**Background**

Owners of private pools up to 12 × 10 m want the floor, walls and waterline kept clean without a cable or hose to mind. We need a cordless robotic pool cleaner that drives itself, scrubs the surfaces and filters the water as it goes. We plan to sell 30,000 a year.

**Goals**

- Clean the floor and climb the walls to the waterline, at 10 m/min or more, finding walls and obstacles by itself.
- Pass at least 15 m³/h through the filter at full suction, and hold back particles of 0.2 mm.
- Take in leaves, and grit up to 5 mm.
- Hold at least 2.5 litres of debris. The owner lifts the filter out from above without tools; it must carry 3.2 kg when wet.
- Clean floors for 6 hours on one charge, reckoned at a mean draw of 44 W.
- Drain by itself when lifted out of the pool.
- Let the owner replace whatever wears on the pool's surface with no more than a screwdriver.

**Constraints**

- Size: no more than 450 mm wide, 550 mm long and 300 mm high. Dry mass: no more than 13 kg.
- Water depth 0.4 to 3 m, IP68, chlorinated or salt water, strong sun.
- No more than 30 V DC anywhere in the robot.
- One-handed lifting while still full of water: 260 N on the grip.
- A 12 mm test finger must not reach the pump's moving parts, even with the filter out.
- A power cut for transport and storage, which prevents both running and charging.

Processes and suppliers are open.

# The design

**What the water asks for**

Three cases set the sizes. At 3 m the water presses on every sealed wall with 0.03 N/mm². On a wall, something must hold the robot against the tiles. At the pool's edge, the owner lifts 260 N by one grip.

I make the robot nearly weightless in water. Foam under the lid and round the outlet should bring it to about 0.4 kg submerged, an estimate still to be tested. Climbing then means lifting 4 N, and the pump's own jet can supply the pressing force.

**Filter in front, machinery behind**

Putting the pump above the filter would give a central jet. But motor, impeller and nozzle make a stack 130 mm high. On a filter whose top is at 160 mm that reaches 290 mm before any cover, and it blocks the filter's way out. So the basket sits ahead and a sealed box sits behind it, with the pump on top of the box.

Water enters by a slot in the floor, 150 × 22 mm at its narrowest, at 1.5 m/s for 18 m³/h (5 L/s over 3,300 mm²). It passes a silicone flap into the basket, leaves through 180 micron mesh, flows over the box and goes out upward. The impeller sees mostly filtered water. The hull itself is the suction chamber, so its seams are close fits without seals.

The basket hangs from the lid on two latches, and the lid is held down by two pairs of magnets and a steel catch. A quarter turn of the catch and one pull on the lid's grip bring everything out.

**One motor a side**

Four driven wheels would need two more gearmotors of 0.44 kg each and four more shaft seals, or a chain. A toothed track carries the drive to the front wheel for nothing, and the front wheel can then turn the brush. I choose tracks.

Each gearmotor gives 110 rpm and 0.5 N m. A 20-tooth pinion inside a 100-tooth ring in the rear wheel makes that 22 rpm and, after losses, 2.3 N m. The belt's neutral line runs at 82.5 mm radius, so the speed is 22 × 2π × 0.0825 = 11.4 m/min and the pull 2.3 / 0.0825 = 28 N a side. The climb takes 2 N a side. A brush at an estimated 0.15 N m takes 0.15 × 100/24 / 0.0825 = 7.6 N. The motor has more than twice what it needs.

At the motor's 1.25 N m peak the pinion's teeth carry 83 N. They have 1.5 mm of room at each face, which leaves 6 mm in mesh with the ring, and the root stress is 83 / (6 × 1.5 × 0.32) = 29 N/mm². Acetal yields at about 65 N/mm² and takes that peak, and water lubricates it.

The inner ring also places the motor 60 mm ahead of the rear axle. On the axle line it would lie where the battery goes.

The track is moulded 6 mm short on a 1,130 mm loop and has no tensioner. Its lugs are 5.5 mm tall, so they keep driving when the belt slackens. Wheel covers overlap the lugs' ends by 3.5 mm and keep the track on.

At the front, a 14-tooth layshaft passes through the hull's cheek and turns the roller by inner teeth, at 22 × 100/24 = 92 rpm. The fins move at more than twice track speed, so they scrub instead of rolling. The soft mat wraps round the roller and hooks into a slit, so it changes in place.

**Pump and jet**

The impeller is 71 mm across with 39 mm pitch. At 2,800 rpm it would screw through 6.9 L/s without slip; I count on 5 L/s, or 18 m³/h. The grille leaves about 1,500 mm² free, so the jet runs at 3.3 m/s and pushes with 5 kg/s × 3.3 m/s = 17 N. Against 4 N of weight, the tracks need a friction coefficient of 0.24, or 4 / 9 = 0.44 where the fins take 8 N.

Twenty vanes stand round the intake with gaps under 9 mm, and the outlet grille's rings are at most 7.5 mm apart.

**Battery and sealed box**

Six hours at 44 W is 264 Wh. Eight lithium cells in series reach 33.6 V when full, over the limit; seven reach 29.4 V. Seven by four 18650 cells of 2.6 Ah would give 262 Wh, a hair too little and with no reserve for ageing. Cells of 3.5 Ah in the same size cost more and give 28 × 3.5 Ah × 3.6 V = 353 Wh. Six in series by four would keep only 242 Wh at 80% capacity. Five rows would be 99.5 mm deep, and only 81 mm is free between the motors and the box's rear wall.

The box is glass-filled, flame-retardant PBT with 4 mm walls. Fourteen M4 screws close it on a silicone gasket, squeezed from 3 to 2.4 mm, and depth presses the lid on harder. Each of the three shafts passes two lip seals with grease between. The gearmotor's pilot sits in the same moulded bore as its seals, so the shaft runs true in the lips. A pad leads the pump motor's heat into the roof, which the water cools. A one-way valve lets out gas from a failed cell and serves as the leak-test port.

Six sealed sockets in the lid serve three infrared sensors, the panel, the water probes and the charge port. Their leads, except the charge port's, lie in notched ribs beside the basket. A rubber cap in the floor carries a magnet for a reed switch inside the box. With the cap in, the pack neither feeds the robot nor charges.

**Mouldings**

At 30,000 a year the plastics are injection moulded, so walls lean by about 0.7° and most edges where steel shuts on steel by 3.5°. Hull, wheel covers and side covers are ASA, for the sun; the lid is polycarbonate. Wheels and gears are acetal, wheel bushes HDPE, tracks and mats TPU. Outside screws and the lid's catch are 316 stainless.

The grip is a 166 × 33 mm opening through the shell's nose. A 3 mm liner runs down from its edge, so that liner, deck and front skin form an inverted channel.

**Assembly and service**

Motors, battery and seals go into the tub; pump motor, sockets and board go into its lid. The spout's lip is plugged into the chassis's floor. The closed box is leak tested, then screwed into the chassis from below. Brushes, layshafts and pinions follow, then the shell, impeller, outlet, catch, wheels and covers. The tracks are then stretched on, and the filter drops in with its lid. Every outer lead unplugs from the shut box.

**Check against the brief**

- Size: met, 395 × 496 × 273 mm over the fins and the catch's screw, within 450 × 550 × 300.
- Mass: met on a budget of 11.5 kg, against 13.
- Speed: met, 11.4 m/min against 10.
- Wall climbing and waterline: to be tested. The weight rises as the nose leaves the water. How high the jet's 17 N can hold it has to be worked out first.
- Finding walls: two sensors look ahead and one to the left; the right side is blind and needs a sensor of its own. The rest is to be tested.
- Flow: 18 m³/h is an estimate, to be tested. The impeller and seals should take 0.24 N m of the motor's 0.25, which is hardly a margin; if the test shows more, the pitch must come down.
- Particles: the mesh meets 0.2 mm. The spout fits the inlet's throat with about 0.6 mm of play, which would let 0.2 mm grains round the mesh. So a silicone lip stands on the floor round the throat and presses on the basket's underside, with an estimated 3 N. Some water will still bypass the mesh at the basket's two 2 mm air vents and the hull's seams; the share is to be tested. Both pass 0.2 mm grains, so the target is still missed there. The vents must stay open for the air; even the pump's whole 8.7 kPa would drive only 6.3 mm² × 4.2 m/s = 0.026 L/s through them, 0.5% of the flow. Still to come are a floating ball that shuts each vent behind the air, and lips on the seams.
- Leaves: to be tested. Grit: met, 5 mm against the 8 mm under the inlet's lip. A drain cover taller than that will touch the hull, so the sales sheet must state this limit.
- Debris volume: met, 3.0 litres inside the basket, less the spout, against 2.5.
- Wet filter of 3.2 kg on two latches: to be tested. Taking it out needs no tool.
- Run time: met, 353 / 44 = 8.0 h with new cells and 6.4 h at 80% capacity. Cells of 2.6 Ah would miss it by a hair, with 262 / 44 = 5.95 h when new. Full suction takes 70 W at the shaft alone, so the floor programme must run the pump slower.
- Draining: eight windows of 12.4 × 13 mm under two silicone flaps; rate to be tested.
- Owner's repairs: the mat needs no tool and the wheel covers a screwdriver. The force to stretch on a track is to be tested.
- Depth and IP68: designed for 0.3 bar, to be tested. At 0.4 m the outlet lies 135 mm under water.
- Chlorine and salt: the life of acetal and seals is to be tested.
- Sun: hull and covers are ASA; the polycarbonate lid, lens and inlays need a UV-stable grade, not yet chosen.
- Voltage: met, 29.4 V against 30, if the charger keeps within 2%.
- Lifting load of 260 N: to be tested. Hanging by the nose, I estimate that water pushes the basket out with 41 N and the spout's lip with 3 N, against 57 N from the magnets. A jerk could use that up and drop the lid and a full basket on someone's foot, so a catch on the outlet's surround turns over the lid's edge, at the cost of one more motion. The lid can then rise about 2 mm, and the throat, still 10 mm deep in the spout, keeps the basket from tipping out. Twice the push, without the magnets, bends the 2.5 mm steel with 88 N × 13 mm / 9.6 mm³ = 119 N/mm², under the 200 at which 316 yields. The catch's tail is its heavier end, so it should swing shut by itself as the robot hangs; that is to be tested, wet and with grit in it; if it sticks, it needs a spring.
- Test finger: gaps of up to 9 mm at the intake and 7.5 mm at the outlet stop its 12 mm shank. But its tip tapers, and the blades begin 4 mm above the vanes: to be tried, and the vanes set closer if it touches.
- Power cut: open. An electronic switch that the reed switch opens cuts off the pack, but a plugged-in charger feeds the rail behind it and could run the motors; the reed switch must lock these too.

Two more points stay open. The fins' inner corners are bevelled, so a strip about 20 mm wide between the two brushes goes unswept; the lanes must overlap it. And the fins take an estimated 8 N of the 11 N available at the front, which leaves the front treads lightly loaded; softer fins would relieve them.

design.py (build123d, millimetres) builds the pieces and their assembly, and ends with product, the parts list, where each made piece names the folder of its shop programs. Its other words: bodies: what moves as one, the first standing still; joins: how the copies of a body hold; joints: a tree, each at 0 in the pose drawn; holds_by: the pair that keeps a setting, or hand, or load; couples: gears, screws, belts and cables; rolls: how it runs on the floor; cables: drawn only; order: each copy with the way it comes from, and how far; show: about six seconds of the product at work; comes_out: pulls right out; along: threaded on before the wire is fixed; in_place: wound, tied or threaded where it sits; limbs: a latch, tab or flap that bends as part of its piece; carries: the load of its use; yearly: how many are made in a year; spec: the ratings, loads, sizes and flows of such a product; drives: what moves each axis; tools: tool points with their payload. Part 1 of 4:

FILE: design.py
"""Cordless tracked pool cleaner. It drives toward -y; +x is its left side."""
import math
from functools import cache

from build123d import *


DRAFT = 0.7
SHUT_OFF = 3.5  # the lean of edges at which the halves of a mould shut on each other
WALL = 3.5
SIDES = (1, -1)

# Running gear
AXLE_Y, AXLE_Z = 153, 87
TRACK_X, TRACK_WIDTH, BELT_R, BELT, TREAD = 158, 37, 81, 3, 3
TREAD_RIBS, PITCH_R = 88, BELT_R + BELT / 2
# On the belt's neutral line, 96 lugs in the fitted loop and 44 grooves in a wheel both come to a pitch of 11.78
WHEEL_GROOVES, LUGS, LUG_HEIGHT, BELT_SHORT = 44, 96, 5.5, 1.5
GROOVE_STEP, DRUM_BORE = 360 / WHEEL_GROOVES, 72.6
WHEEL_X, WHEEL_WIDTH, WEB_Z, WEB, WHEEL_BORE = 160, 27, 12, 2.6, 34.6
STUB_D, STUB_FLAT, STUB_SEAT, STUB_END, STUB_BOSS = 29, 13, 159.8, 186.3, 170
COVER_X, COVER_R, COVER_WALL, COVER_RIM = 190, 79, 3, 7.5
COVER_SCREW_R, COVER_WELL, TRIM_HOOK_R, HOOK_REACH = 31, 3, 47, 11
TRIM_ARM = ((26.5, 14), (67.5, 12), (54, -3.5))  # radius and angle of notch, tip and shoulder
WHEEL_TURN = {1: 6 * GROOVE_STEP, -1: 30 * GROOVE_STEP}

# Gears
MODULE, FACE, BACKLASH = 1.5, 7.5, 0.15
WHEEL_TEETH, DRIVE_TEETH, LAY_TEETH, ROLLER_TEETH = 100, 20, 14, 24
GEAR_X, DRIVE_HUB_X, LAY_END_X, LAY_GATE_X = 164, 125, 126, -3.6
DRIVE_GEAR_X, DRIVE_ROOM = 163, 1.5  # the drive pinion has this much room at each face
DRIVE_Y = AXLE_Y - MODULE * (WHEEL_TEETH - DRIVE_TEETH) / 2
LAY_REACH = MODULE * (WHEEL_TEETH - LAY_TEETH) / 2
LAY_OFFSET = MODULE * (ROLLER_TEETH - LAY_TEETH) / 2

# Brushes. The mat is moulded MAT_STRETCH smaller across than its roller. Sprung onto it, its fins sweep 1.3 below the treads,
# and the floor bends them back with about 8 N of the 11 that jet, suction and weight in water leave for the front
BRUSH_ANGLE, BRUSH_R, FINS, MAT_R, MAT_STRETCH = 216.5, 44.9, 24, 28.5, 1.1
SLIT_WIDTH, SLIT_TURN, MAT_GAP = 10, 1.5, 3
FIN_TURN = SLIT_TURN + 180 / FINS
ROLLER_FROM, ROLLER_TO, ROLLER_R, ROLLER_CROWN, ROLLER_RIM = 5.5, 129.5, 25.5, 100, 3
JOURNAL_R, JOURNAL_FROM, JOURNAL_TO, RING_SCREW_R = 17.5, 126.5, 137.4, 22.8
JOURNAL_SCREWS = ((6, 13.5), (6, -13.5))
JOURNAL_FLANGE_R, JOURNAL_KEY, RING_WELL, RING_WELL_D = 19.1, 4, 1.2, 4.8
SUPPORT_SCREWS = ((11, -143), (-11, -143))
SUPPORT_FROM, SUPPORT_TO, SUPPORT_KEEL = -166, -130, 7.5  # the ends of the support's foot, and its keel's depth under the floor

# Upper shell
BODY_X, RAIL_R, DECK_Z, DECK_X, SPLIT_Z, SKIRT_Z = 157, 79, 160, 138.5, 84, 38
BRUSH_MOUTH = (131, 89)
HANDLE = ((83, -195, 5), (83, -162, 27), (-83, -162, 27), (-83, -195, 5))
HANDLE_FOOT = 105
EYE_X, EYE_Y, EYE_Z, EYE, EYE_R = 110, -213, 121.5, (32, 16), 3
EYE_MOUTH, EYE_MOUTH_R, EYE_LIP = (37.5, 20.5), 6.5, 2.5
EYE_SCREW_Y, EYE_SCREW_X, EYE_TOP = -186, 10, 132
CHARGE_X, CHARGE_Z, CHARGE_SEAT, CHARGE_COVER_D = 92, 85, 224, 45
TETHER_Y, TETHER_LENGTH, CHARGE_THREAD = 18, 18, 8
DRAIN_X, DRAIN_WIDTH, DRAIN_TOP, DRAIN_R, DRAIN_FACE_Y = 93, 68, 46, 12, 226.3
DRAIN_PLUG_X, DRAIN_PLUG_Z = 20, 41
# Each drain is four windows in the chassis's sloping rear wall. The flap's leaf laps them by 5 all round, and is moulded 0.3 into its seat
DRAIN_WINDOW, DRAIN_WINDOWS, DRAIN_BAR, DRAIN_Y, DRAIN_LAP, LEAF, LEAF_PRESS = (12.4, 13), 4, 2.8, 206.5, 5, 1.5, 0.3
SHELL_SCREW_X, SHELL_SCREW_YS, LEDGE_Z = 148.5, (-120, -23, 36, 116), 146
# The hump, row by row from the lid's seam down the back: crease (y, z), centre line (y, z), foot (y, z), knee x, flatness.
CREASE_X, FOOT_X = 102, 146
HUMP = (((85, 216.5), (169, 230), (68, 161), 133, 0.25),
        ((123, 202), (178, 210), (112, 161), 129, 0.5),
        ((162, 184), (193, 188), (153, 160.5), 124, 0.75),
        ((195, 164), (209, 165), (188, 150.5), 120, 0.92),
        ((215, 141), (220, 141), (210, 132), 118, 1),
        ((222.5, 112), (224, 112), (222, 108), 118, 1),
        ((224, 94), (225, 94), (223.8, 92), 118, 1),
        ((224.8, 76), (225.6, 76), (224.7, 75), 118, 1),
        ((225.6, 57), (226.3, 57), (225.5, 57), 118, 1),
        ((226.6, SKIRT_Z), (227.2, SKIRT_Z), (226.5, SKIRT_Z), 118, 1))

# Lid and impeller surround: an oval rim on a rising plane, cut across by a leaning seam
RIM_Z, RIM_SLOPE, RIM_X, RIM_WAIST, RIM_TAIL, RIM_FULLNESS = 222.5, 0.155, 107, -21, 162, 2.25
SEAM_Y, SEAM_LEAN = 24, 0.3
DOME_TOP, DOME_CREST, DOME_WALL, GATE_FLAT = 265.3, 76, 3.2, 0.3
ACCENT_DROP, ACCENT_HEIGHT, ACCENT_X = 7.5, 5.5, 76
GRIP = ((50, 70, 0), (-50, 70, 0), (-50, 25, 12), (50, 25, 12))
PUMP_Y, GRILLE_R, OUTLET_Z = 97, 27, 264.5
FOAM_TOP, LID_FOAM_END = 254, -18
# The lid's catch turns on a spindle on the surround, just above the dome
CATCH_AT, CATCH_SEAT, CATCH_TOP, CATCH_T, CATCH_BORE = (60, 68), DOME_TOP + 0.5, DOME_TOP + 3.2, 2.5, 6.8
# The lid's skirt, section by section from the nose back. It leaves the dome's rim flush, runs down to a crease, and flares from there to the deck.
# Round the nose it tucks in as a band; on each flank it carries on the dome's slope, and the crease sweeps down to the foot of the seam.
# Angle on the rim, how far the crease lies outside the rim, its z, the bulge above it, the hollow below it, and the foot (x, y).
SKIRT = ((0, -11.5, 179.5, 2, 0.1, (0, -119)),
         (12, -11.1, 179.9, 2, 0.13, (25, -119)),
         (24, -10, 181.2, 1.9, 0.16, (51, -119)),
         (36, -8.1, 183.5, 1.6, 0.17, (82, -118.7)),
         (42, -6.9, 185, 1.4, 0.17, (99, -118.2)),
         (48, -5.6, 186.8, 1.1, 0.17, (112, -114)),
         (54, -4.3, 188.7, 0.8, 0.17, (118.5, -103)),
         (60, -2.9, 190.6, 0.5, 0.16, (122.3, -89)),
         (66, -1.3, 192.3, 0.2, 0.14, (125.8, -74)),
         (72, 0.8, 192, 0.2, 0.12, (128.7, -59.5)),
         (78, 4, 188, 1.2, 0.09, (131, -46)),
         (84, 9.2, 182.5, 2.2, 0.05, (132.8, -33.5)),
         (90, 15.3, 177.5, 1.8, 0.02, (134, -21)),
         (95, 21.5, 173, 0.6, 0, (134.8, -5)),
         (99.5, 24.8, 170.9, 0.1, 0, (135, 9.5)),
         (104, 26.8, 170, 0, 0, (134.8, 24)),
         (108.5, 28.2, 170, 0, 0, (134.5, 38)),
         (113, 29.7, 170, 0, 0, (134, 52)))
SKIRT_WALL, CREASE_BLEND = 3, 3.5
SKIRT_FOOT = ((116.3, -119.5), (123.5, -87), (129.3, -59), (133.3, -33), (135.3, -5), (135.3, 25))
# The roof that shuts the skirt dips behind the band, where the skirt is narrowest, so that it leaves the mould; two ribs there carry the foam
TRAY_END, TRAY_Z, TRAY_ANGLE, TRAY_RIB_X, WEEP_Y, GATE_Y = -58, 198.6, 19, 18, -111, -12
DOME_SCREWS = ((52, -46), (-52, -46), (70, 12), (-70, 12))
BRACKET_SCREWS = ((28, -84), (-28, -84), (44, 6), (-44, 6))
SURROUND_SCREWS, SURROUND_SEAT = ((57, 49.5), (-57, 49.5)), 233.5
MAGNET_X, MAGNET_Y, MAGNET_D, MAGNET_H = 118, -8, 15, 6

# Control panel
PANEL = ((116, -120, 1), (-116, -120, 1), (-105, -156, 7), (105, -156, 7))
PANEL_Y, PANEL_TOP, PANEL_BOTTOM, PANEL_TRAY = -138, 162.5, 149, (176, 27)
PANEL_SCREW_X, PANEL_BOSS_Z, PANEL_LEAD_X = 99, 150, -55.5
PANEL_BOARD, PANEL_BOARD_Z, PANEL_BOARD_SCREWS = (168, 20), 152, (-79, 79)
# Its lights: four icons that are keys, battery and radio icons (x, width), two columns of three dots, and the segments of the code digit (x, y, turn)
KEY_XS, ICON, STATUS_ICONS, DOT_XS, DOT_PITCH, DIGIT_X = (-66, -41, -20, 3), 11, ((46, 18), (66, 11)), (-49.5, -5.5), 4, 24
DOTS = tuple((x, k * DOT_PITCH) for x in DOT_XS for k in (-1, 0, 1))
SEGMENTS = (*((DIGIT_X, k * 5.2, 0) for k in (-1, 0, 1)), *((DIGIT_X + a * 3.3, b * 2.6, 90) for a in SIDES for b in SIDES))
LIGHT_ROOM, LIGHT_WALL = DECK_Z - PANEL_BOARD_Z - 1.6, 1.3

# Side covers
SIDE_X, SIDE_HALF = 189.5, (114, 77)
INLAY = ((-130, 75.5, 0), (-130, 31, 0), (17, 31, 30), (53, -10, 140), (72, -57, 0), (125, -82, 0), (125, -20, 0), (78, 22, 0), (15, 75.5, 25))
SIDE_FLARE = ((-90, -77), (72, -57), (114, -77))
SIDE_EYE, SIDE_EYE_SIZE = (-41, 38.8), (29, 13)
INLAY_TOP = INLAY[0][1] - 0.5  # leaves room in its pocket for the gate's vestige
SIDE_SCREWS, SIDE_BOSS_X, SIDE_RAIL = ((-82, 58), (5, 50), (62, 5)), 160, BELT_R - LUG_HEIGHT - 0.7
SIDE_EYE_PITCH, SIDE_LEAD_Y, RIM_RELIEF = 28, -52, 2
SIDE_RAIL_WALL, RAMP_TIP, RAMP_RISE, RAMP_ANGLE, RAMP_R = 2.6, 98, 10, 25, 20
INLAY_HOOKS = ((-62, 66, 90), (35, 40, 0), (71, -35, 270))

# Chassis
FLOOR_Z, FLOOR, CHASSIS_X, FRONT_WALL_TOP, REAR_WALL_Y = 16, 4, 141, 135, 220
# The floor ends at HEEL_Y and rises from there to the rear wall, close under the motor box
HEEL_Y, HEEL_ANGLE, HEEL_WALL, REAR_WALL_TOP, ROOT_R = 192, 31.5, 3.2, 60, 1.8
INLET_Y, INLET, THROAT_TOP, BAY_TOP = -62, (150, 22), 38, 92
# The side walls' upper edge (y, z, radius) follows the inside of the shell about 0.4 below it, so that little water passes the filter
WALL_TOP = ((220.3, SPLIT_Z), (219.1, 108, 45), (201.7, 145.1, 68.5), (161.5, 156, 45), (141, 157.9, 100), (120, 157.85), (100, 157.5), (80, 157.65), (60, 158.4), (45, 158.9), (26, 158.6),
            (23.5, DECK_Z - WALL), (-155, DECK_Z - WALL), (-162, DECK_Z - WALL - 0.3))
PROBE_AT, RIB_TOP = (-60, -134), 27
LEAD_X, LEAD_RIB_YS, LEAD_D, LEAD_NOTCH = 131, (-80, 8), 3.6, 4

# Filter basket
BASKET_Y, BASKET, BASKET_R, BASKET_BOTTOM, BASKET_WALL, BASKET_DRAFT = -39, (206, 134), 24, 26, 3, 1.5
SPOUT_TOP, FLAP_PLUGS, FLAP_ROOT_Y = 52, (-55, 0, 55), -42
LATCH_X, LATCH_WIDTH, LATCH_RISE, LATCH_BRIDGE, LATCH_BARB, LATCH_FLARE, BARB_WIDTH = 106.8, 26, 13, 3.5, 1.4, 7.6, 10
VENT_X, VENT_TOP = 70, 188

# Motor box
BOX_Y, BOX, BOX_R, BOX_WALL, BOX_BOTTOM, FLANGE_Z, FLANGE, GASKET_GAP = 124.75, (218, 139.5), 12, 4, 24, 118, 16, 2.4
BOX_LID_Z, TOWER, TOWER_Z = 141, (85, 66), 175
FLANGE_SCREWS = tuple((x, BOX_Y + s * (BOX[1] / 2 + 11)) for s in SIDES for x in (-96, -32, 32, 96)) + tuple((s * (BOX[0] / 2 + 11), BOX_Y + y) for s in SIDES for y in (-52, 0, 52))
BOX_FEET = ((60, 68), (-60, 68), (95, 180), (-95, 180))
MOTOR_X, MOTOR_PCD, SEAL_X, SHAFT_D, SHAFT_FLAT, SHAFT_END = 103, 28, 112.5, 8, 3, 135.5
SEAL_WIDTH, SEAL_SEAT, MOTOR_PILOT_D, MOTOR_PILOT = 5, 10.7, 12, 8.5
BRACKET_BORE, BRACKET_HOLE_D = MOTOR_PILOT_D + 0.6, 4.5
BRACKET_T, BRACKET_DROP, BRACKET_HOLES, BRACKET_FOOT = 2, 23, (14, 26), ((-7, 20, 1.5), (-7, 33, 3), (-21, 33, 3))
PUMP_EAR_X, PUMP_EAR_Z, PUMP_SHAFT_END = 37, 162.5, 209
IMPELLER_Z, IMPELLER_R, BLADES, BLADE_PITCH = 195, 35.5, 4, 39
GUARD_VANES, GUARD_VANE_R, GUARD_VANE_TOP = 20, (25, 35), 199
SHROUD_Z, VANE_FOOT, SHROUD_SCREWS = 202, 26, tuple((a * 38, PUMP_Y + b * 24) for a in SIDES for b in SIDES)
# The sockets in the box's lid: x, y, and the way in which the plug's lead leaves
SOCKETS = {"left sensor": (93, 72, -55), "side sensor": (93, 99, -45), "charge": (93, 126, 60),
           "right sensor": (-93, 72, 235), "panel": (-93, 99, 225), "water": (-93, 126, 215)}
VALVE_AT = (-93, 165)
LID_HOLES = (*((x, y) for x, y, _ in SOCKETS.values()), VALVE_AT)
SOCKET_THREAD, SOCKET_FLANGE, SOCKET_TOP, PLUG_AXIS, PLUG_TAIL = 10, 3.5, 10.5, 16, 19
CELL_PITCH, SERIES, PARALLEL, CELL_LENGTH, PACK_Y, HOLDER_CAP = 19.5, 7, 4, 65, 153, 1.5
LINK_WIDTH, LINK_WINDOW, LINK_T, TERMINAL_TAIL, PAD_SIZE, PAD_T = 7, 12.4, 0.3, 8, (130, 52), 3
CLAMP_X, CLAMP_Z, GUARD_SCREW_X, GUARD_Z = 78, 98, 30, 107.5
BOARD, BOARD_Y, BOARD_Z, BOARD_HOLES = (132, 50), 164, 133, tuple((a * 61, b * 20) for a in SIDES for b in SIDES)
PLUGS = {"left track": (45, -19), "pump": (20, -9.5), "reed": (0, -19), "battery": (-17, -9.5), "right track": (-45, -19),
         "charge": (48, 19), "side sensor": (31, 19), "left sensor": (15, 19), "panel": (-15, 19), "right sensor": (-32, 19), "water": (-48, 19)}
# How far each kind of mated plug hangs under the board; those of battery and pump lie flat, and their wires leave forward
PLUG_HEIGHT, FLAT_PLUG_REACH, FLAT_PLUG_AXIS = {"PH": 8, "XH": 9.8}, 18, 4.5
CAP_AT, CAP_SEAT_D, CAP_HEIGHT, CAP_MAGNET_Z, CAP_MAGNET = (0, 80), 20, 7.5, 2.7, (10, 4)
REED_SCREW = (CAP_AT[0] + 7, CAP_AT[1] - 10)  # off centre, so that the magnet lies under one blade of the reed

# Pilot and clearance holes of the tapping screws
PILOT = {2.2: 1.75, 2.9: 2.3, 3.5: 2.8, 4.2: 3.35}
CLEAR = {2.2: 2.4, 2.9: 3.2, 3.5: 3.8, 4.2: 4.5}


def polar(r, degrees):
    return r * math.cos(math.radians(degrees)), r * math.sin(math.radians(degrees))


def slope(degrees):
    return math.tan(math.radians(degrees))


LAY_Y, LAY_Z = -AXLE_Y + polar(LAY_REACH, BRUSH_ANGLE)[0], AXLE_Z + polar(LAY_REACH, BRUSH_ANGLE)[1]
BRUSH_Y, BRUSH_Z = LAY_Y + polar(LAY_OFFSET, BRUSH_ANGLE)[0], LAY_Z + polar(LAY_OFFSET, BRUSH_ANGLE)[1]


def rim_z(y):
    return RIM_Z + RIM_SLOPE * y


def seam_y(z):
    return SEAM_Y + SEAM_LEAN * (z - DECK_Z)


RIM = Plane((0, 0, RIM_Z), (1, 0, 0), (0, -RIM_SLOPE, 1))
CORNER_Y = seam_y(RIM_Z) / (1 - SEAM_LEAN * RIM_SLOPE)  # where the seam crosses the rim
SEAM = Plane((0, SEAM_Y, DECK_Z), (1, 0, 0), (0, 1, -SEAM_LEAN))
REARWARD = Plane((0, 0, 0), (-1, 0, 0), (0, 1, 0))
FORWARD = Plane.XZ


def side(s, x, y, z, turn=0):
    """A place on side s whose own z points outward and whose own x points to the rear."""
    return Plane((s * x, y, z), (0, 1, 0), (s, 0, 0)).location * Rot(0, 0, turn)


# Drafted features that the mouldings share

def oblong(length, width, r=0, x=0, y=0):
    return tuple((x + a * length / 2, y + b * width / 2, r) for a, b in ((1, 1), (-1, 1), (-1, -1), (1, -1)))


def turns(corners):
    """Each corner with its radius and the directions into and out of it."""
    points = [Vector(c[0], c[1]) for c in corners]
    for k, p in enumerate(points):
        yield p, corners[k][2] if len(corners[k]) > 2 else 0, (p - points[k - 1]).normalized(), (points[(k + 1) % len(points)] - p).normalized()


def grown(corners, by):
    """The same outline, moved outward."""
    sense = math.copysign(1, sum(a[0] * b[1] - a[1] * b[0] for a, b in zip(corners, (*corners[1:], corners[0]))))
    out = []
    for p, r, u, v in turns(corners):
        q = p + (u + v).cross(Vector(0, 0, sense)) * (by / (1 + u.dot(v)))
        out.append((q.X, q.Y, max(r + by * sense * math.copysign(1, u.cross(v).Z), 0.3) if r else 0))
    return tuple(out)


def outline(corners, z=0):
    """A closed wire through corners (x, y) or (x, y, radius)."""
    ends, edges, up = [], [], Vector(0, 0, z)
    for p, r, u, v in turns(corners):
        back = r * math.tan(math.acos(max(-1, min(1, u.dot(v)))) / 2)
        ends.append((p - u * back + up, p + v * back + up, u))
    for (a, b, u), (c, _, _) in zip(ends, ends[1:] + ends[:1]):
        if (b - a).length > 1e-6:
            edges.append(Edge.make_tangent_arc(a, u, b))
        edges.append(Edge.make_line(b, c))
    return Wire(edges)


def prism(corners, z0, z1, draft=DRAFT):
    """The outline at z0, narrowing toward z1."""
    if not draft:
        return Solid.extrude(Face(outline(corners, z0)), (0, 0, z1 - z0))
    return Solid.make_loft([outline(corners, z0), outline(grown(corners, -abs(z1 - z0) * slope(draft)), z1)], ruled=True)


def peg(x, y, z0, z1, d, draft=DRAFT):
    """A boss or a core pin, d across at z0, narrowing toward z1."""
    height, base = abs(z1 - z0), Plane((x, y, z0), (1, 0, 0), (0, 0, z1 - z0))
    return Solid.make_cone(d / 2, d / 2 - height * slope(draft), height, base) if draft else Solid.make_cylinder(d / 2, height, base)


def pilot(x, y, z0, z1, screw):
    """The cored hole of a tapping screw, with a lead-in at z0."""
    return peg(x, y, z0, z1, PILOT[screw] + 0.1, 0.55) + peg(x, y, z0, z0 + math.copysign(0.6, z1 - z0), PILOT[screw] + 1, 45)


def keyed(d, flat, z0, z1, draft=DRAFT):
    """A round with one flat toward +x."""
    return peg(0, 0, z0, z1, d, draft) & prism(oblong(2 * d, 2 * d, 0, flat - d), z0, z1, draft)


def turned(profile, angle=360):
    return Solid.revolve(Face(Plane.XZ * outline(profile)), angle, Axis.Z)


def across(corners, x0, x1):
    """An outline in (y, z), drawn out along x."""
    return Plane.YZ * prism(corners, x0, x1, 0)


def brick(x0, x1, y0, y1, z0, z1):
    return Solid.make_box(abs(x1 - x0), abs(y1 - y0), abs(z1 - z0), Plane((min(x0, x1), min(y0, y1), min(z0, z1))))


def both(shape):
    return [shape, shape.mirror(Plane.YZ)]


def ring_of(shape, count, start=0):
    return [Rot(0, 0, start + 360 * k / count) * shape for k in range(count)]


def involute(teeth, addendum, dedendum, thicker):
    """A spur gear's face with a tooth on +x; pressure angle 20 degrees."""
    pitch = MODULE * teeth / 2
    base, tip, root = pitch * math.cos(math.radians(20)), pitch + addendum * MODULE, pitch - dedendum * MODULE
    roll = lambda r: math.tan(math.acos(base / r)) - math.acos(base / r)
    half = lambda r: math.degrees((math.pi * MODULE / 2 + thicker) / (2 * pitch) + roll(pitch) - roll(max(r, base)))
    low, edges = max(base, root), []
    for k in range(teeth):
        at = lambda r, way, n=k: polar(r, 360 * n / teeth + way * half(r))
        for way in SIDES:
            edges.append(Edge.make_three_point_arc(at(low, way), at((low + tip) / 2, way), at(tip, way)))
            if root < base:
                edges.append(Edge.make_line(at(root, way), at(base, way)))
        edges += [Edge.make_line(at(tip, -1), at(tip, 1)), Edge.make_line(at(root, 1), at(root, -1, k + 1))]
    return Face(Wire(edges))


def pinion(teeth, z):
    return Solid.extrude(Pos(0, 0, z) * involute(teeth, 1, 1.1, -BACKLASH), (0, 0, FACE))


def ring_gear(teeth, z, addendum):
    """The room inside a ring of inner teeth; their tips are short, to clear small pinions."""
    return Solid.extrude(Pos(0, 0, z) * involute(teeth, 1.2, addendum, BACKLASH), (0, 0, FACE))


HOOK_WINDOW = oblong(3.2, 6.6, 0, -1.5)


def hook(reach=HOOK_REACH):
    """A snap arm that hangs from z = 0, with its barb toward +x. The barb's back slopes, so that it can be prised out again."""
    arm = ((-1.7, 0.2), (-1.5, -reach - 3.5), (-0.7, -reach - 3.5), (0.6, -reach - 1.2), (0.6, -reach - 0.7), (-0.1, -reach), (0, 0.2))
    return (Plane.XZ * prism(arm, -3, 3, 0)) & prism(oblong(8, 5.8), 0.2, -reach - 4, 0.55)


def collar():
    """The sleeve on which a hook catches, and the window through it."""
    return prism(grown(HOOK_WINDOW, 1.7), -1, -HOOK_REACH), prism(HOOK_WINDOW, 0, -HOOK_REACH)


def plug(length, d=3.9):
    """A rubber pull-through plug that stands on z = 0; its barb begins at that length."""
    r = d / 2
    return turned(((0, -0.5), (r, -0.5), (r, length), (r + 0.65, length), (r + 0.65, length + 0.5), (r - 0.75, length + 3), (0, length + 3)))


# Sculpted skins: nets of points for the left half, ring by ring, each from the front centre round to the rear

def sunk(net, depth, open_front=False):
    """The net moved into the body by depth."""
    out, flip = [], lambda p: Vector(-p.X, p.Y, p.Z)
    for k, ring in enumerate(net):
        out.append([])
        for i, p in enumerate(ring):
            along = net[min(k + 1, len(net) - 1)][i] - net[max(k - 1, 0)][i]
            before = ring[i - 1] if i else p * 2 - ring[1] if open_front else flip(ring[1])
            after = ring[i + 1] if i + 1 < len(ring) else flip(ring[-2]) if abs(p.X) < 1e-6 else p * 2 - ring[-2]
            a, b = ((step.cross(along)).normalized() for step in (p - before, after - p))
            out[-1].append(p - (a + b) * (depth / (1 + a.dot(b))))
    return out


def landed(ring, toward, plane):
    """The ring slid along the skin, in line with the next ring, until it lies in the plane."""
    return [p + (q - p) * ((plane.origin - p).dot(plane.z_dir) / (q - p).dot(plane.z_dir)) for p, q in zip(ring, toward)]


def spline(points, tangents=None):
    return Edge.make_spline(points, tangents, parameters=list(range(len(points))), scale=False)


def mirrored(points):
    return [Vector(-p.X, p.Y, p.Z) for p in reversed(points)]


def rim_point(degrees):
    """The oval rim in plan: 0 is the nose, 90 the waist, 180 the tail."""
    c, s = polar(1, degrees)
    if degrees <= 90:
        return Vector(RIM_X * s, RIM_WAIST - RIM_X * c)
    size = (abs(s) ** RIM_FULLNESS + abs(c) ** RIM_FULLNESS) ** (-1 / RIM_FULLNESS)
    return Vector(RIM_X * s * size, RIM_WAIST - (RIM_TAIL - RIM_WAIST) * c * size)


RIM_ANGLES = (0, 12, 24, 36, 48, 60, 72, 84, 95, 104, 113, 122, 131, 140, 150, 160, 170, 180)
RIM_LINE = [rim_point(k / 2) for k in range(361)]


def dome_z(p):
    """A steep wall from the rim that blends into a shallow crown."""
    wall = 2.3 * min((q - p).length for q in RIM_LINE) + 1e-6
    u = (p.Y - DOME_CREST) / 100
    crown = DOME_TOP - (10 * u * u if u > 0 else 4.7 * u * u + 1.3 * u ** 4 + 13 * (u * p.X / 100) ** 2)
    return rim_z(p.Y) + (wall ** -3.1 + max(crown - rim_z(p.Y), 1) ** -3.1) ** (-1 / 3.1)


def oval(ring):
    """A closed smooth wire through a half ring and its mirror image."""
    ways = [Vector(ring[1].X, 0, 0), Vector(-ring[-2].X, 0, 0)]
    return Wire([spline(ring, ways), spline(mirrored(ring), ways[::-1])])


@cache
def dome_net(depth):
    grille = Vector(0, PUMP_Y)
    plan = [[p + (grille - p) * f for p in map(rim_point, RIM_ANGLES)] for f in (0, 0.02, 0.045, 0.078, 0.12, 0.175, 0.245, 0.33, 0.43, 0.545, 0.67, 0.8, 0.93)]
    net = sunk([[Vector(p.X, p.Y, dome_z(p)) for p in ring] for ring in plan], depth)
    return [landed(net[0], net[1], RIM), *net[1:-1], [Vector(p.X, p.Y, DOME_TOP - 0.45 - depth) for p in net[-1]]]


@cache
def dome(depth=0):
    """All that lies above the rim: the lid ahead of the seam, the impeller surround behind it."""
    return Solid.make_loft([oval(ring) for ring in dome_net(depth)])


def skirt_section(angle, out, crease_z, bulge, hollow, foot):
    """The control points of three tangent curves, from the deck up: the flare, the blend in the crease, and the band or flank."""
    p, way = rim_point(angle), Vector(*polar(1, min(angle, 90) - 90))
    rim, foot = Vector(p.X, p.Y, rim_z(p.Y)), Vector(*foot, PANEL_TOP)
    crease = Vector(p.X, p.Y, crease_z) + way * out
    flare = crease + (foot - crease) * (0.5 - hollow) + Vector(0, 0, 2 * hollow * (PANEL_TOP - crease_z))
    flank = (rim + crease) / 2 + way * bulge
    blend = min(CREASE_BLEND, (flare - crease).length / 2)
    return [foot, flare, crease + (flare - crease).normalized() * blend, crease, crease + (flank - crease).normalized() * blend, flank, rim]


@cache
def skirt(depth=0):
    """All of the lid below the rim; it runs on past the seam. With a depth it is the room inside, which reaches past rim and deck."""
    net = sunk([list(ring) for ring in zip(*(skirt_section(*row) for row in SKIRT))], depth)
    floor, over = (DECK_Z - 0.5, 1) if depth else (PANEL_TOP, 0)
    net[0], net[-1] = landed(net[0], net[1], Plane.XY.offset(floor - 0.1)), landed(net[-1], net[-2], RIM.offset(over + 0.1))
    half = [Wire([Edge.make_bezier(*section[k:k + 3]) for k in (0, 2, 4)]) for section in zip(*net)]
    skin = Shell.make_loft([wire.mirror(Plane.YZ) for wire in half[:0:-1]] + half)
    block = across(((-150, floor), (48, floor), (48, rim_z(48) + over), (-150, rim_z(-150) + over)), -150, 150)
    return min(block.split(skin, Keep.ALL), key=lambda solid: solid.bounding_box().size.X)


def hump_ring(crease, centre, foot, knee, flatness):
    """From the foot by the rail up the flank to the crease, then across the back to the centre line."""
    flank = []
    for t in (1, 0.86, 0.72, 0.56, 0.38, 0.19):
        h = 1 - 1.2 * t + 0.2 * t ** 6
        flank.append(Vector(CREASE_X + (knee - CREASE_X) * (1 - h) + (FOOT_X - knee) * t ** 6, *(f + (c - f) * h for c, f in zip(crease, foot))))
    start = min(range(180, 361), key=lambda k: abs(RIM_LINE[k].X - CREASE_X)) / 2
    arc, back = [rim_point(start + (180 - start) * k / 7) for k in range(8)], []
    for k, p in enumerate(arc):
        u = (1 - flatness) * p.X / arc[0].X + flatness * (1 - k / 7)
        v = (1 - flatness) * (p.Y - arc[0].Y) / (RIM_TAIL - arc[0].Y) + flatness * (1 - (1 - k / 7) ** 2)
        back.append(Vector(CREASE_X * u, *(c + (e - c) * v for c, e in zip(crease, centre))))
    return flank + back


@cache
def hump(depth=0):
    """The white hump behind the lid, with the shell's rear wall."""
    first = ((CORNER_Y, rim_z(CORNER_Y)), (RIM_TAIL, rim_z(RIM_TAIL)), (seam_y(DECK_Z + 1), DECK_Z + 1), 134, 0)
    net = sunk([hump_ring(*row) for row in (first, *HUMP)], -depth, open_front=True)
    roof, floor = RIM.offset(-depth), Plane.XY.offset(SKIRT_Z - depth)
    top = landed(net[0][6:], net[1][6:], roof)
    corner_y = (seam_y(roof.origin.Z - RIM_SLOPE * roof.origin.Y)) / (1 - SEAM_LEAN * RIM_SLOPE)
    top[0] = Vector(net[0][6].X - depth * 0.4, corner_y, roof.origin.Z + RIM_SLOPE * (corner_y - roof.origin.Y))
    net[0], net[-1] = [Vector(p.X, seam_y(p.Z), p.Z) for p in net[0][:6]] + top, landed(net[-1], net[-2], floor)
    net = [[Vector(FOOT_X, r[0].Y, r[0].Z), *r[1:]] for r in net]
    return closed_hump(net, floor)


def closed_hump(net, floor):
    """Lofts flanks and back as one sheet, and shuts it with flat faces: roof, seam, sides and floor."""
    rings = [[spline(r[:7]), spline(r[6:] + mirrored(r[6:-1])), spline(mirrored(r[:7]))] for r in net]
    sheet = Shell.make_loft([Wire(r) for r in rings])
    foot, crease, heel = net[0][0], net[0][6], net[-1][0]
    toe, flip, line = Vector(FOOT_X, seam_y(floor.origin.Z), floor.origin.Z), lambda p: mirrored([p])[0], Edge.make_line
    rails = sheet.edges().sort_by(Axis.X)
    caps = [[rings[0][1], line(crease, flip(crease))],
            [rings[0][0], line(crease, flip(crease)), rings[0][2], line(flip(foot), flip(toe)), line(flip(toe), toe), line(toe, foot)],
            [*rings[-1], line(flip(heel), flip(toe)), line(flip(toe), toe), line(toe, heel)],
            [rails[-1], line(heel, toe), line(toe, foot)],
            [rails[0], line(flip(heel), flip(toe)), line(flip(toe), flip(foot))]]
    return Solid(Shell([*sheet.faces(), *(Face(Wire(edges)) for edges in caps)]))


@cache
def arch(depth=0):
    """The shell without its hump: rails that follow the tracks, the round front, and the deck sunk between them."""
    r, deck = RAIL_R - depth, DECK_Z - depth
    with BuildPart() as body:
        with BuildSketch(Plane.YZ):
            with Locations((0, AXLE_Z)):
                SlotCenterToCenter(2 * AXLE_Y, 2 * r)
        extrude(amount=BODY_X + 5, both=True)
        add(prism(oblong(2 * (BODY_X - depth), 500), SPLIT_Z - depth, 170), mode=Mode.INTERSECT)
        if not depth:
            fillet([e for e in body.edges() if abs(e.center().X) > BODY_X - 2 and e.center().Z > SPLIT_Z + 1], 2)
        half = DECK_X + math.sqrt(2) * depth
        scoop = prism(((half - 20, AXLE_Y), (20 - half, AXLE_Y), (20 - half, -200, 12), (half - 20, -200, 12)), 140, 170, -45)
        above = ((-215, 142.5 - depth * 1.1), (-181, deck, 108 - depth), (50, deck), (60, 150), (AXLE_Y, 150), (AXLE_Y, 175), (-215, 175))
        add(scoop & across(above, -BODY_X, BODY_X), mode=Mode.SUBTRACT)
        valley = turned(((63, 10 - half), (83, -10 - half), (83, half + 10), (63, half - 10)), 100)
        add(Plane((0, AXLE_Y, AXLE_Z), (0, 0, 1), (-1, 0, 0)) * valley, mode=Mode.SUBTRACT)
    return body.part


@cache
def hull(depth=0):
    return arch(depth) + hump(depth)


# Shell and lid

def eye_loft(more=0, top=None):
    """The funnel from the shell's front to a sensor's window, which fills its far end. With more it is that much wider, and reaches up to top."""
    wires = []
    for (width, height), r, y in ((EYE_MOUTH, EYE_MOUTH_R, -231), ((EYE[0] + 0.4, EYE[1] + 0.4), EYE_R + 0.2, EYE_Y + 2 * bool(more))):
        low, high, x = EYE_Z - height / 2 - more, top or EYE_Z + height / 2, width / 2 + more
        lean = (high - low) * slope(DRAFT) * bool(more)
        wires.append(FORWARD * outline(((EYE_X + x + lean, high, r), (EYE_X - x - lean, high, r), (EYE_X - x, low, r + more), (EYE_X + x, low, r + more)), -y))
    return Solid.make_loft(wires, ruled=True)


def eye_recess():
    return eye_loft() + FORWARD * prism(oblong(EYE[0] + 0.4, EYE[1] + 0.4, EYE_R + 0.2, EYE_X, EYE_Z), -EYE_Y, -EYE_Y - 2, 0)


def handle_hole():
    return prism(HANDLE, DECK_Z + 1, HANDLE_FOOT - 1, 1)


def panel_cups():
    return [peg(s * PANEL_SCREW_X, PANEL_Y, DECK_Z + 1, PANEL_BOSS_Z, 8.2) for s in SIDES]


def charge_port():
    """The flat seat of the charge cover, the socket's hole with its flat, and the hole of the tether."""
    at = REARWARD * Pos(-CHARGE_X, CHARGE_Z)
    holes = [Rot(0, 0, 90) * keyed(20.4, 9.3, CHARGE_SEAT + 1, CHARGE_SEAT - 7, 0), peg(0, TETHER_Y, CHARGE_SEAT + 1, CHARGE_SEAT - 7, 3.4, 0)]
    return at * (peg(0, 0, CHARGE_SEAT + 6, CHARGE_SEAT, CHARGE_COVER_D + 1.2, 3) + holes)


def shell_reliefs():
    """What is open from below: the wheel arches, the brush mouth, the drain notches, and the corners where the chassis's cheeks come up."""
    r = RAIL_R - 10
    top, foot = AXLE_Y + r * slope(45 - SHUT_OFF / 2), AXLE_Y + r * (slope(45 - SHUT_OFF / 2) + 2 * slope(SHUT_OFF))
    arches = across(((top, AXLE_Z + r, r), (-top, AXLE_Z + r, r), (-foot, AXLE_Z - r), (foot, AXLE_Z - r)), BODY_X - 7, BODY_X + 40)
    mouth = FORWARD * prism(oblong(2 * BRUSH_MOUTH[0], 40, 4, 0, BRUSH_MOUTH[1] - 20), 200, 280, 0)
    drain = FORWARD * prism(grown(oblong(DRAIN_WIDTH, 40, DRAIN_R, DRAIN_X, DRAIN_TOP - 20), 0.3), -210, -280, 0)
    corner = prism(oblong(80, 560, 0, CHASSIS_X + 35.8), SPLIT_Z, 0, -SHUT_OFF)
    return [*both(arches), mouth, *both(drain), *both(corner)]


def make_shell():
    with BuildPart() as shell:
        add(hull())
        add(handle_hole(), mode=Mode.SUBTRACT)
        fillet([e for e in shell.edges(Select.NEW) if e.center().Z > HANDLE_FOOT + 20], 2.5)
        add(both(eye_recess()), mode=Mode.SUBTRACT)
        fillet(shell.edges(Select.NEW), EYE_LIP)
        liners = [prism(grown(HANDLE, 3), DECK_Z + 1, HANDLE_FOOT, 1), *both(eye_loft(2.8, 142))]
        add(hull(WALL) - liners, mode=Mode.SUBTRACT)
        add(shell_reliefs(), mode=Mode.SUBTRACT)
        inside = arch(WALL / 2)
        # The rib that shuts off the brush well laps the chassis's front wall, and the suction draws it on
        rib = oblong(2 * CHASSIS_X - 10.4, 2.3, 0, 0, -159.45)
        rib = prism(rib, DECK_Z - 2, FRONT_WALL_TOP - 8, 0.6) + prism(grown(rib, (FRONT_WALL_TOP - 6 - DECK_Z) * slope(0.6)), FRONT_WALL_TOP - 8, FRONT_WALL_TOP - 10, 10)
        rib += prism(oblong(2 * CHASSIS_X - 6.8, 2.3, 0, 0, -159.45), DECK_Z - 2, FRONT_WALL_TOP + 0.5, 0.6)
        add(both(prism(((61, -159.4), (61, -161.6), (69.7, -164.2), (69.7, -159.4)), DECK_Z - 2, FRONT_WALL_TOP - 7, 0.6)))
        add(rib - both(prism(oblong(LEAD_NOTCH + 0.3, 9, 0, EYE_X, -160), FRONT_WALL_TOP - 11, FRONT_WALL_TOP + LEAD_NOTCH, 0.55)))
        for s in SIDES:
            for y in SHELL_SCREW_YS:
                tie = prism(oblong(4, 4.6, 0, s * (SHELL_SCREW_X + 4), y), AXLE_Z + RAIL_R - 2.5, LEDGE_Z + 11)
                add(peg(s * SHELL_SCREW_X, y, AXLE_Z + RAIL_R - 1.5, LEDGE_Z, 7.6) + tie - pilot(s * SHELL_SCREW_X, y, LEDGE_Z, LEDGE_Z + 17, 3.5))
            for x in (EYE_X - EYE_SCREW_X, EYE_X + EYE_SCREW_X):
                add((peg(s * x, EYE_SCREW_Y, DECK_Z, EYE_TOP, 7) & inside) - pilot(s * x, EYE_SCREW_Y, EYE_TOP, EYE_TOP + 18, 2.9))
            add(peg(s * PANEL_SCREW_X, PANEL_Y, DECK_Z - 1, PANEL_BOSS_Z - 2.5, 13))
            add(peg(s * MAGNET_X, MAGNET_Y, DECK_Z - 1, DECK_Z - MAGNET_H - 2, MAGNET_D + 4.5))
        add([peg(x, y, rim_z(y) - 1.5, rim_z(y) - 13, 7.2) for x, y in SURROUND_SCREWS])
        add([prism(oblong(2.4, 7, 0, CHARGE_X + s * 11.8, CHARGE_SEAT - 1), 124, CHARGE_Z - 9, 0) & hump(WALL / 2) for s in SIDES])
        add([charge_port(), *panel_cups()], mode=Mode.SUBTRACT)
        # Openings for the basket, the panel and the pump
        add(prism(oblong(2 * LATCH_X + 2, 160, 24, 0, -32), DECK_Z + 1, DECK_Z - WALL - 1, 0) - hump(), mode=Mode.SUBTRACT)
        add(prism(oblong(2 * (LATCH_X + LATCH_FLARE + 5), LATCH_WIDTH + 6, 3, 0, BASKET_Y), DECK_Z + 1, DECK_Z - WALL - 1, 0), mode=Mode.SUBTRACT)
        add(prism(oblong(PANEL_TRAY[0] + 1, PANEL_TRAY[1] + 1, 4.5, 0, PANEL_Y), DECK_Z + 1, DECK_Z - WALL - 1, 0), mode=Mode.SUBTRACT)
        add(prism(oblong(100, 84, 18, 0, PUMP_Y + 1), 220, 255, 0), mode=Mode.SUBTRACT)
        add([peg(x, y, rim_z(y) + 1, rim_z(y) - 14, PILOT[3.5] + 0.1, 0.55) for x, y in SURROUND_SCREWS], mode=Mode.SUBTRACT)
        for s in SIDES:
            add(peg(s * PANEL_SCREW_X, PANEL_Y, PANEL_BOSS_Z, PANEL_BOSS_Z - 3, CLEAR[2.9], 0), mode=Mode.SUBTRACT)
            add(peg(s * MAGNET_X, MAGNET_Y, DECK_Z - MAGNET_H - 2, DECK_Z - 1, MAGNET_D + 0.2), mode=Mode.SUBTRACT)
    return shell.part


def behind_seam(gap):
    return SEAM * brick(-300, 300, -400, 400, gap, 400)


def accent_strip(more, draft=0, front=-135, back=-80):
    """A band of even height that follows the rim round the nose, with round ends, drawn out along y."""
    rim = [(x, RIM_WAIST - math.sqrt(RIM_X ** 2 - x * x)) for x in (k * (ACCENT_X - ACCENT_HEIGHT / 2) / 4 for k in range(-4, 5))]

    def section(at):
        top, bottom = ([Vector(x, at, rim_z(y) - ACCENT_DROP + s * (ACCENT_HEIGHT / 2 + more + (at - y) * slope(draft))) for x, y in rim] for s in SIDES)
        end = lambda k, s: Edge.make_three_point_arc(top[k], (top[k] + bottom[k]) / 2 + Vector(s * (top[k] - bottom[k]).Z / 2, 0), bottom[k])
        return Wire([*(Edge.make_three_point_arc(*edge[k:k + 3]) for edge in (top, bottom) for k in (0, 2, 4, 6)), end(-1, 1), end(0, -1)])
    return Solid.make_loft([section(front), section(back)], ruled=True)


def dome_seat(y):
    return rim_z(y) + 16


def make_lid_dome():
    with BuildPart() as lid:
        add(dome())
        add(dome(DOME_WALL), mode=Mode.SUBTRACT)
        inside = dome(DOME_WALL / 2)
        add(prism(grown(GRIP, 2.4), DOME_TOP + 1, DOME_TOP - 14) & inside)
        for x, y in DOME_SCREWS:
            add((peg(x, y, DOME_TOP, dome_seat(y), 7.6) & inside) - pilot(x, y, dome_seat(y), dome_z(Vector(abs(x), y)) - 4.5, 3.5))
        add(prism(GRIP, DOME_TOP + 1, DOME_TOP - 15), mode=Mode.SUBTRACT)
        add(behind_seam(-0.3), mode=Mode.SUBTRACT)
        # A slight flat on the tip of the nose takes the gate
        add(brick(-20, 20, -200, RIM_WAIST - RIM_X + GATE_FLAT, DECK_Z, RIM_Z), mode=Mode.SUBTRACT)
    return lid.part


def make_accent():
    """Stands a little proud in the slot of the skirt's band; its flange is welded to the inside."""
    with BuildPart() as accent:
        add(accent_strip(0, DRAFT) & skirt(-0.8))
        add(accent_strip(1.8, DRAFT) & skirt(SKIRT_WALL + 0.03))
        add([skirt(SKIRT_WALL + 2), accent_strip(-1.5, DRAFT) & skirt(0.9)], mode=Mode.SUBTRACT)
    return accent.part


def roof_z(y):
    return rim_z(y) if y > TRAY_END else TRAY_Z + (y - TRAY_END) * slope(TRAY_ANGLE)


def bracket_seat(y):
    return roof_z(y) - 16


def under_roof(depth):
    """All that lies that far under the skirt's roof and its tray."""
    step, drop = TRAY_END + depth, depth / math.cos(math.radians(TRAY_ANGLE))
    tray = ((-200, roof_z(-200) - drop), (step - 0.5, TRAY_Z + (depth - 0.5) * slope(TRAY_ANGLE) - drop, 1.5 + depth))
    corners = (*tray, (step, rim_z(step) - depth, 1.5 * bool(depth)), (100, rim_z(100) - depth), (100, 100), (-200, 100))
    return across(corners, -200, 200)


def skirt_tray():
    """The room above the sunk part of the roof."""
    return (skirt(SKIRT_WALL) & brick(-200, 200, -200, TRAY_END + 1, 0, 300)) - under_roof(0)


def accent_slot():
    return accent_strip(0.2, -0.55) - peg(0, RIM_WAIST, DECK_Z, RIM_Z, 2 * RIM_X - 20, 0)


def make_lid_skirt():
    with BuildPart() as lid:
        with BuildSketch(Plane.XY.offset(DECK_Z)):
            with BuildLine():
                Spline(*SKIRT_FOOT)
                Polyline(SKIRT_FOOT[-1], (0, SKIRT_FOOT[-1][1]), (0, SKIRT_FOOT[0][1]), SKIRT_FOOT[0])
            make_face()
            mirror(about=Plane.YZ)
        extrude(amount=PANEL_TOP - DECK_Z)
        add(skirt())
        ribs = [prism(oblong(1.4, 42, 0, s * TRAY_RIB_X, TRAY_END - 19), 220, 180, -0.55) - RIM * brick(-99, 99, -200, 0, 0, 50) for s in SIDES]
        add([skirt(SKIRT_WALL) & under_roof(SKIRT_WALL), skirt_tray() - ribs, accent_slot()], mode=Mode.SUBTRACT)
        for x, y in DOME_SCREWS:
            add(peg(x, y, rim_z(y) - 1.4, dome_seat(y), 13.4))
            add([peg(x, y, rim_z(y) - 6, dome_seat(y) - 2.5, 8.6), peg(x, y, dome_seat(y), dome_seat(y) - 3, CLEAR[3.5], 0)], mode=Mode.SUBTRACT)
        for x, y in BRACKET_SCREWS:
            add(peg(x, y, roof_z(y) - 1.6, bracket_seat(y), 7.4) - pilot(x, y, bracket_seat(y), roof_z(y) - 3, 3.5))
        # The tray's weep hole, and the stub of the sprue, which stays under the dome.
        add(peg(0, WEEP_Y, roof_z(WEEP_Y) + 2, roof_z(WEEP_Y) - 5, 2, 0), mode=Mode.SUBTRACT)
        add(peg(0, GATE_Y, rim_z(GATE_Y) - 1.4, dome_seat(DOME_SCREWS[-1][1]), 4.4, 1))
        add(behind_seam(-0.3), mode=Mode.SUBTRACT)
    return lid.part

def make_surround():
    """The black cap round the outlet."""
    with BuildPart() as cap:
        add(dome())
        # Its front wall has a well for each screw, and two ribs hold the foam down
        wells = [peg(x, y, DOME_TOP, 225, 13.4) for x, y in SURROUND_SCREWS]
        ribs = [prism(oblong(2, 56, 0, s * 45, PUMP_Y - 3), DOME_TOP, FOAM_TOP) for s in SIDES] + [peg(*CATCH_AT, DOME_TOP, FOAM_TOP, 8.6)]
        add((dome(DOME_WALL) & behind_seam(DOME_WALL)) - wells - ribs, mode=Mode.SUBTRACT)
        add(peg(0, PUMP_Y, 255, 270, 2 * GRILLE_R + 1), mode=Mode.SUBTRACT)
        add([peg(x, y, DOME_TOP, SURROUND_SEAT, 8.2) + peg(x, y, 225, DOME_TOP, CLEAR[3.5], 0) for x, y in SURROUND_SCREWS], mode=Mode.SUBTRACT)
        # The catch's shoulder and spindle
        add([peg(*CATCH_AT, DOME_TOP - 3, CATCH_SEAT, 12), peg(*CATCH_AT, DOME_TOP - 3, CATCH_TOP, CATCH_BORE - 0.4)])
        add(pilot(*CATCH_AT, CATCH_TOP, FOAM_TOP - 1, 4.2), mode=Mode.SUBTRACT)
        add(behind_seam(0), mode=Mode.INTERSECT)
        # A slight flat on the front wall's foot takes the gate
        add(brick(-200, 200, 0, CORNER_Y + GATE_FLAT, RIM_Z, DOME_TOP), mode=Mode.SUBTRACT)
    return cap.part


def make_lid_catch():
    """Locks the lid when its short end points forward. The long end is heavier, and hangs down when the robot is lifted by its nose."""
    with BuildPart() as catch:
        add(prism(oblong(54, 16, 6, -5), 0, CATCH_T, 0))
        add(peg(0, 0, 0, CATCH_T, CATCH_BORE, 0), mode=Mode.SUBTRACT)
    return catch.part


def make_float():
    """Foam that keeps the robot upright in the water."""
    with BuildPart() as foam:
        add(prism(((84, 58, 5), (60, 122, 50), (0, 154, 42), (-60, 122, 50), (-84, 58, 5)), 228, FOAM_TOP, 4))
        add(RIM * brick(-200, 200, -50, 250, -60, 0), mode=Mode.SUBTRACT)
        add(peg(0, PUMP_Y, 228, FOAM_TOP, 68, 14), mode=Mode.SUBTRACT)
    return foam.part


def make_lid_float():
    """Fills the dome's nose. With it the robot weighs 0.4 kg in water, and its buoyancy acts 4 mm above its weight: it sinks upright.."""
    with BuildPart() as foam:
        add(dome(DOME_WALL + 0.4))
        add(prism(oblong(300, 200, 0, 0, LID_FOAM_END - 100), 190, 270, 2), mode=Mode.INTERSECT)
        add([peg(x, y, rim_z(y) - 2, 270, 15, 2) for x, y in DOME_SCREWS[:2]], mode=Mode.SUBTRACT)
    return foam.part


def make_panel_lens():
    with BuildPart() as lens:
        add(prism(PANEL, DECK_Z, PANEL_TOP, 3))
        add(prism(oblong(*PANEL_TRAY, 4, 0, PANEL_Y), DECK_Z, PANEL_BOTTOM))
        add(prism(oblong(PANEL_TRAY[0] - 4.4, PANEL_TRAY[1] - 4.4, 1.8, 0, PANEL_Y), PANEL_BOTTOM, DECK_Z), mode=Mode.SUBTRACT)
        for s, x in zip(SIDES, PANEL_BOARD_SCREWS):
            add(peg(s * PANEL_SCREW_X, PANEL_Y, DECK_Z, PANEL_BOSS_Z, 6.4) - pilot(s * PANEL_SCREW_X, PANEL_Y, PANEL_BOSS_Z, DECK_Z, 2.9))
            add(peg(x, PANEL_Y, DECK_Z, PANEL_BOARD_Z + 1.6, 5) - pilot(x, PANEL_Y, PANEL_BOARD_Z + 1.6, DECK_Z, 2.2))
    return lens.part


def make_panel_back():
    """Shuts the panel."""
    with BuildPart() as back:
        add(prism(oblong(*PANEL_TRAY, 4), 0, -2))
        add(prism(oblong(PANEL_TRAY[0] - 4.8, PANEL_TRAY[1] - 4.8, 1.6), 0, 1.2) - prism(oblong(PANEL_TRAY[0] - 7.6, PANEL_TRAY[1] - 7.6, 1), 0, 2, 0))
        add(peg(PANEL_LEAD_X, 0, -1, -8, 8.4))
        add(peg(PANEL_LEAD_X, 0, 1, -9, 4.6), mode=Mode.SUBTRACT)
    return back.part


def light_windows():
    icons = [oblong(width, ICON, 0.8, x) for x, width in (*((x, ICON) for x in KEY_XS), *STATUS_ICONS)]
    return icons + [oblong(1.9, 2.8, 0, x, y) for x, y in DOTS] + [oblong(*((1.6, 3) if turn else (3, 1.6)), 0, x, y) for x, y, turn in SEGMENTS]


def make_light_box():
    """Stands on the panel board and gives each light a well of its own up to the lens, whose bosses locate it.."""
    wall = 2 * LIGHT_WALL
    groups = [(x, ICON) for x in KEY_XS if x - 8.5 not in DOT_XS] + [(x + 6.75, ICON + 3.5) for x in DOT_XS] + list(STATUS_ICONS)
    with BuildPart() as box:
        add(prism(oblong(PANEL_BOARD[0], 16.6, 2), LIGHT_ROOM - LIGHT_WALL, LIGHT_ROOM))
        add([prism(oblong(width + wall, ICON + wall, 1, x), LIGHT_ROOM - LIGHT_WALL, 0) for x, width in groups])
        add(prism(oblong(8.2 + wall, 12 + wall, 1, DIGIT_X), LIGHT_ROOM - LIGHT_WALL, 0))
        add([prism(window, LIGHT_ROOM, 0, 0.55) for window in light_windows()], mode=Mode.SUBTRACT)
        add([peg(x, 0, LIGHT_ROOM, 0, 5.4) for x in PANEL_BOARD_SCREWS], mode=Mode.SUBTRACT)
    return box.part


def board(size, holes, d):
    with BuildPart() as bare:
        with BuildSketch():
            RectangleRounded(*size, 2)
            with Locations(*holes):
                Circle(d / 2, mode=Mode.SUBTRACT)
        extrude(amount=1.6)
    return bare.part


def make_panel_board():
    return board(PANEL_BOARD, [(x, 0) for x in PANEL_BOARD_SCREWS], CLEAR[2.2])


def make_charge_cover():
    """A rubber plug with a raised grip to pull it by, and a barbed stem that tethers it to the shell; z = 0 is its seat."""
    r = CHARGE_COVER_D / 2
    with BuildPart() as cover:
        add(turned(((0, 2.6), (15, 2.6), (15, 0), (r, 0), (r, 2.6, 1.5), (r - 6, 4.8, 8), (0, 4.8))))
        add(peg(0, 0, 2.6, -3, 13.8, 1) - peg(0, 0, -3, 2.6, 10, 1))
        add(Pos(0, TETHER_Y) * Rot(180, 0, 0) * plug(TETHER_LENGTH, 2.9))
        with BuildSketch(Plane.XY.offset(4)):
            add(Face(outline(((17, 3, 2), (-17, 3, 2), (-17, -14, 14), (17, -14, 14)))))
        extrude(amount=4.2, taper=12)
        with BuildSketch(Plane.XY.offset(8.2)):
            with Locations((0, -4.5)):
                SlotOverall(19, 6.5)
        extrude(amount=-3, taper=20, mode=Mode.SUBTRACT)
        add(peg(0, 13, 6, 3.6, 3.6, 0), mode=Mode.SUBTRACT)
    return cover.part


# Tracks and wheels; z points outward

LOOP_END = AXLE_Y - BELT_SHORT
LOOP_LENGTH = 4 * LOOP_END + 2 * math.pi * PITCH_R


def round_the_loop(shape, count, phase):
    """Copies of a shape that stands at +y, evenly spaced along the belt's neutral line from the middle of a run."""
    half = []
    for k in range(count // 2):
        along = (k + phase) * LOOP_LENGTH / count
        bent = min(max(along - LOOP_END, 0), math.pi * PITCH_R)
        half.append(Pos(-min(along, LOOP_END), 0) * Rot(0, 0, math.degrees(bent / PITCH_R)) * Pos(-max(along - LOOP_END - bent, 0), 0) * shape)
    return half + [Rot(0, 0, 180) * copy for copy in half]


def make_track():
    """Moulded 6 mm short, and has no tensioner. Tall lugs drive it even when it is slack, and guide it between the wheels' webs and their covers."""
    back, top, tip = BELT_R + BELT, BELT_R + BELT + TREAD, BELT_R - LUG_HEIGHT
    bevel = ((back - 1, 0), (top - 0.8, 0), (top, 1), (top, TRACK_WIDTH - 9), (back + 0.3, TRACK_WIDTH - 1), (back - 1, TRACK_WIDTH - 1))
    rib = prism(((-4.5, back - 1), (4.5, back - 1), (3, top), (-3, top)), 0, TRACK_WIDTH, 0) & across(bevel, -5, 5)
    lug = prism(((-2.25, BELT_R + 0.5), (-1.6, tip), (1.6, tip), (2.25, BELT_R + 0.5)), WHEEL_X + WEB_Z + WEB + 0.6 - TRACK_X, SIDE_X - 0.5 - TRACK_X, 0)
    with BuildPart() as track:
        with BuildSketch():
            SlotCenterToCenter(2 * LOOP_END, 2 * back)
            SlotCenterToCenter(2 * LOOP_END, 2 * BELT_R, mode=Mode.SUBTRACT)
        extrude(amount=TRACK_WIDTH)
        add(round_the_loop(rib, TREAD_RIBS, 0.5) + round_the_loop(lug, LUGS, 0))
    return track.part


def make_wheel():
    """A drum with a ring of inner teeth inboard of its web and the track's grooves outboard."""
    web, seat, bore, root = WEB_Z + WEB, COVER_X - COVER_WELL - WHEEL_X, WHEEL_BORE / 2, BELT_R - LUG_HEIGHT - 0.5
    with BuildPart() as wheel:
        add(turned(((bore + 0.5, 2), (bore + 3, 2), (bore + 3.1, WEB_Z, WEB / 2), (77.1, WEB_Z), (77.4, WEB_Z - FACE), (77.9, 0), (79.2, 0), (79.35, web), (BELT_R, web),
                    (BELT_R - 0.15, WHEEL_WIDTH), (DRUM_BORE + 0.15, WHEEL_WIDTH), (DRUM_BORE, web + 1, WEB / 2), (bore + 3.1, web + 1, WEB / 2), (bore + 2.9, 26), (bore - 0.24, 26), (bore, 2.5))))
        add(ring_of(peg(60, 0, WEB_Z, web + 1, 12), 6, 28.5), mode=Mode.SUBTRACT)
        add(ring_of(peg(COVER_SCREW_R, 0, web, seat, 7.6) - pilot(COVER_SCREW_R, 0, seat, web, 3.5), 3))
        add(ring_of(prism(oblong(54, 2.6, 0, 47), web, 23.5), 12, 13.5) + ring_of(prism(oblong(2, 2.4, 0, BELT_R - 1.05), web, 0), WHEEL_GROOVES // 2, GROOVE_STEP / 2))
        add(ring_of(prism(((root, -2.2), (83, -3.1), (83, 3.1), (root, 2.2)), WHEEL_WIDTH, web), WHEEL_GROOVES), mode=Mode.SUBTRACT)
        add(ring_of(prism(oblong(4, 2.2, 0, root + 2), WHEEL_WIDTH, web + 1, 0.55), WHEEL_GROOVES, GROOVE_STEP / 2), mode=Mode.SUBTRACT)
        add(peg(0, 0, WEB_Z - FACE, WEB_Z, 155, 0) - ring_gear(WHEEL_TEETH, WEB_Z - FACE, 0.75))
    return wheel.part


def make_wheel_bush():
    """Keyed on the stub by its flat."""
    r, length = WHEEL_BORE / 2 - 0.2, STUB_END - STUB_SEAT
    with BuildPart() as bush:
        add(turned(((0, 0), (r + 4, 0), (r + 4, 2), (r, 2), (r - 0.24, length - 0.5), (r - 0.7, length), (0, length))))
        add([keyed(STUB_D + 0.2, STUB_FLAT + 0.1, 0, length, 0.55), keyed(STUB_D + 1.8, STUB_FLAT + 0.9, 0, 1, 45)], mode=Mode.SUBTRACT)
    return bush.part


def make_wheel_cap():
    """Keeps wheel and bush on the stub."""
    depth = STUB_BOSS - STUB_END
    with BuildPart() as cap:
        Cylinder(21, 2.6, align=(Align.CENTER, Align.CENTER, Align.MIN))
        add(keyed(STUB_D - 6.6, STUB_FLAT - 3.3, 0, depth))
        add(keyed(STUB_D - 11.6, STUB_FLAT - 5.8, 2.6, depth + 2.6), mode=Mode.SUBTRACT)
        add(peg(0, 0, depth, 0, CLEAR[4.2], 0), mode=Mode.SUBTRACT)
    return cap.part
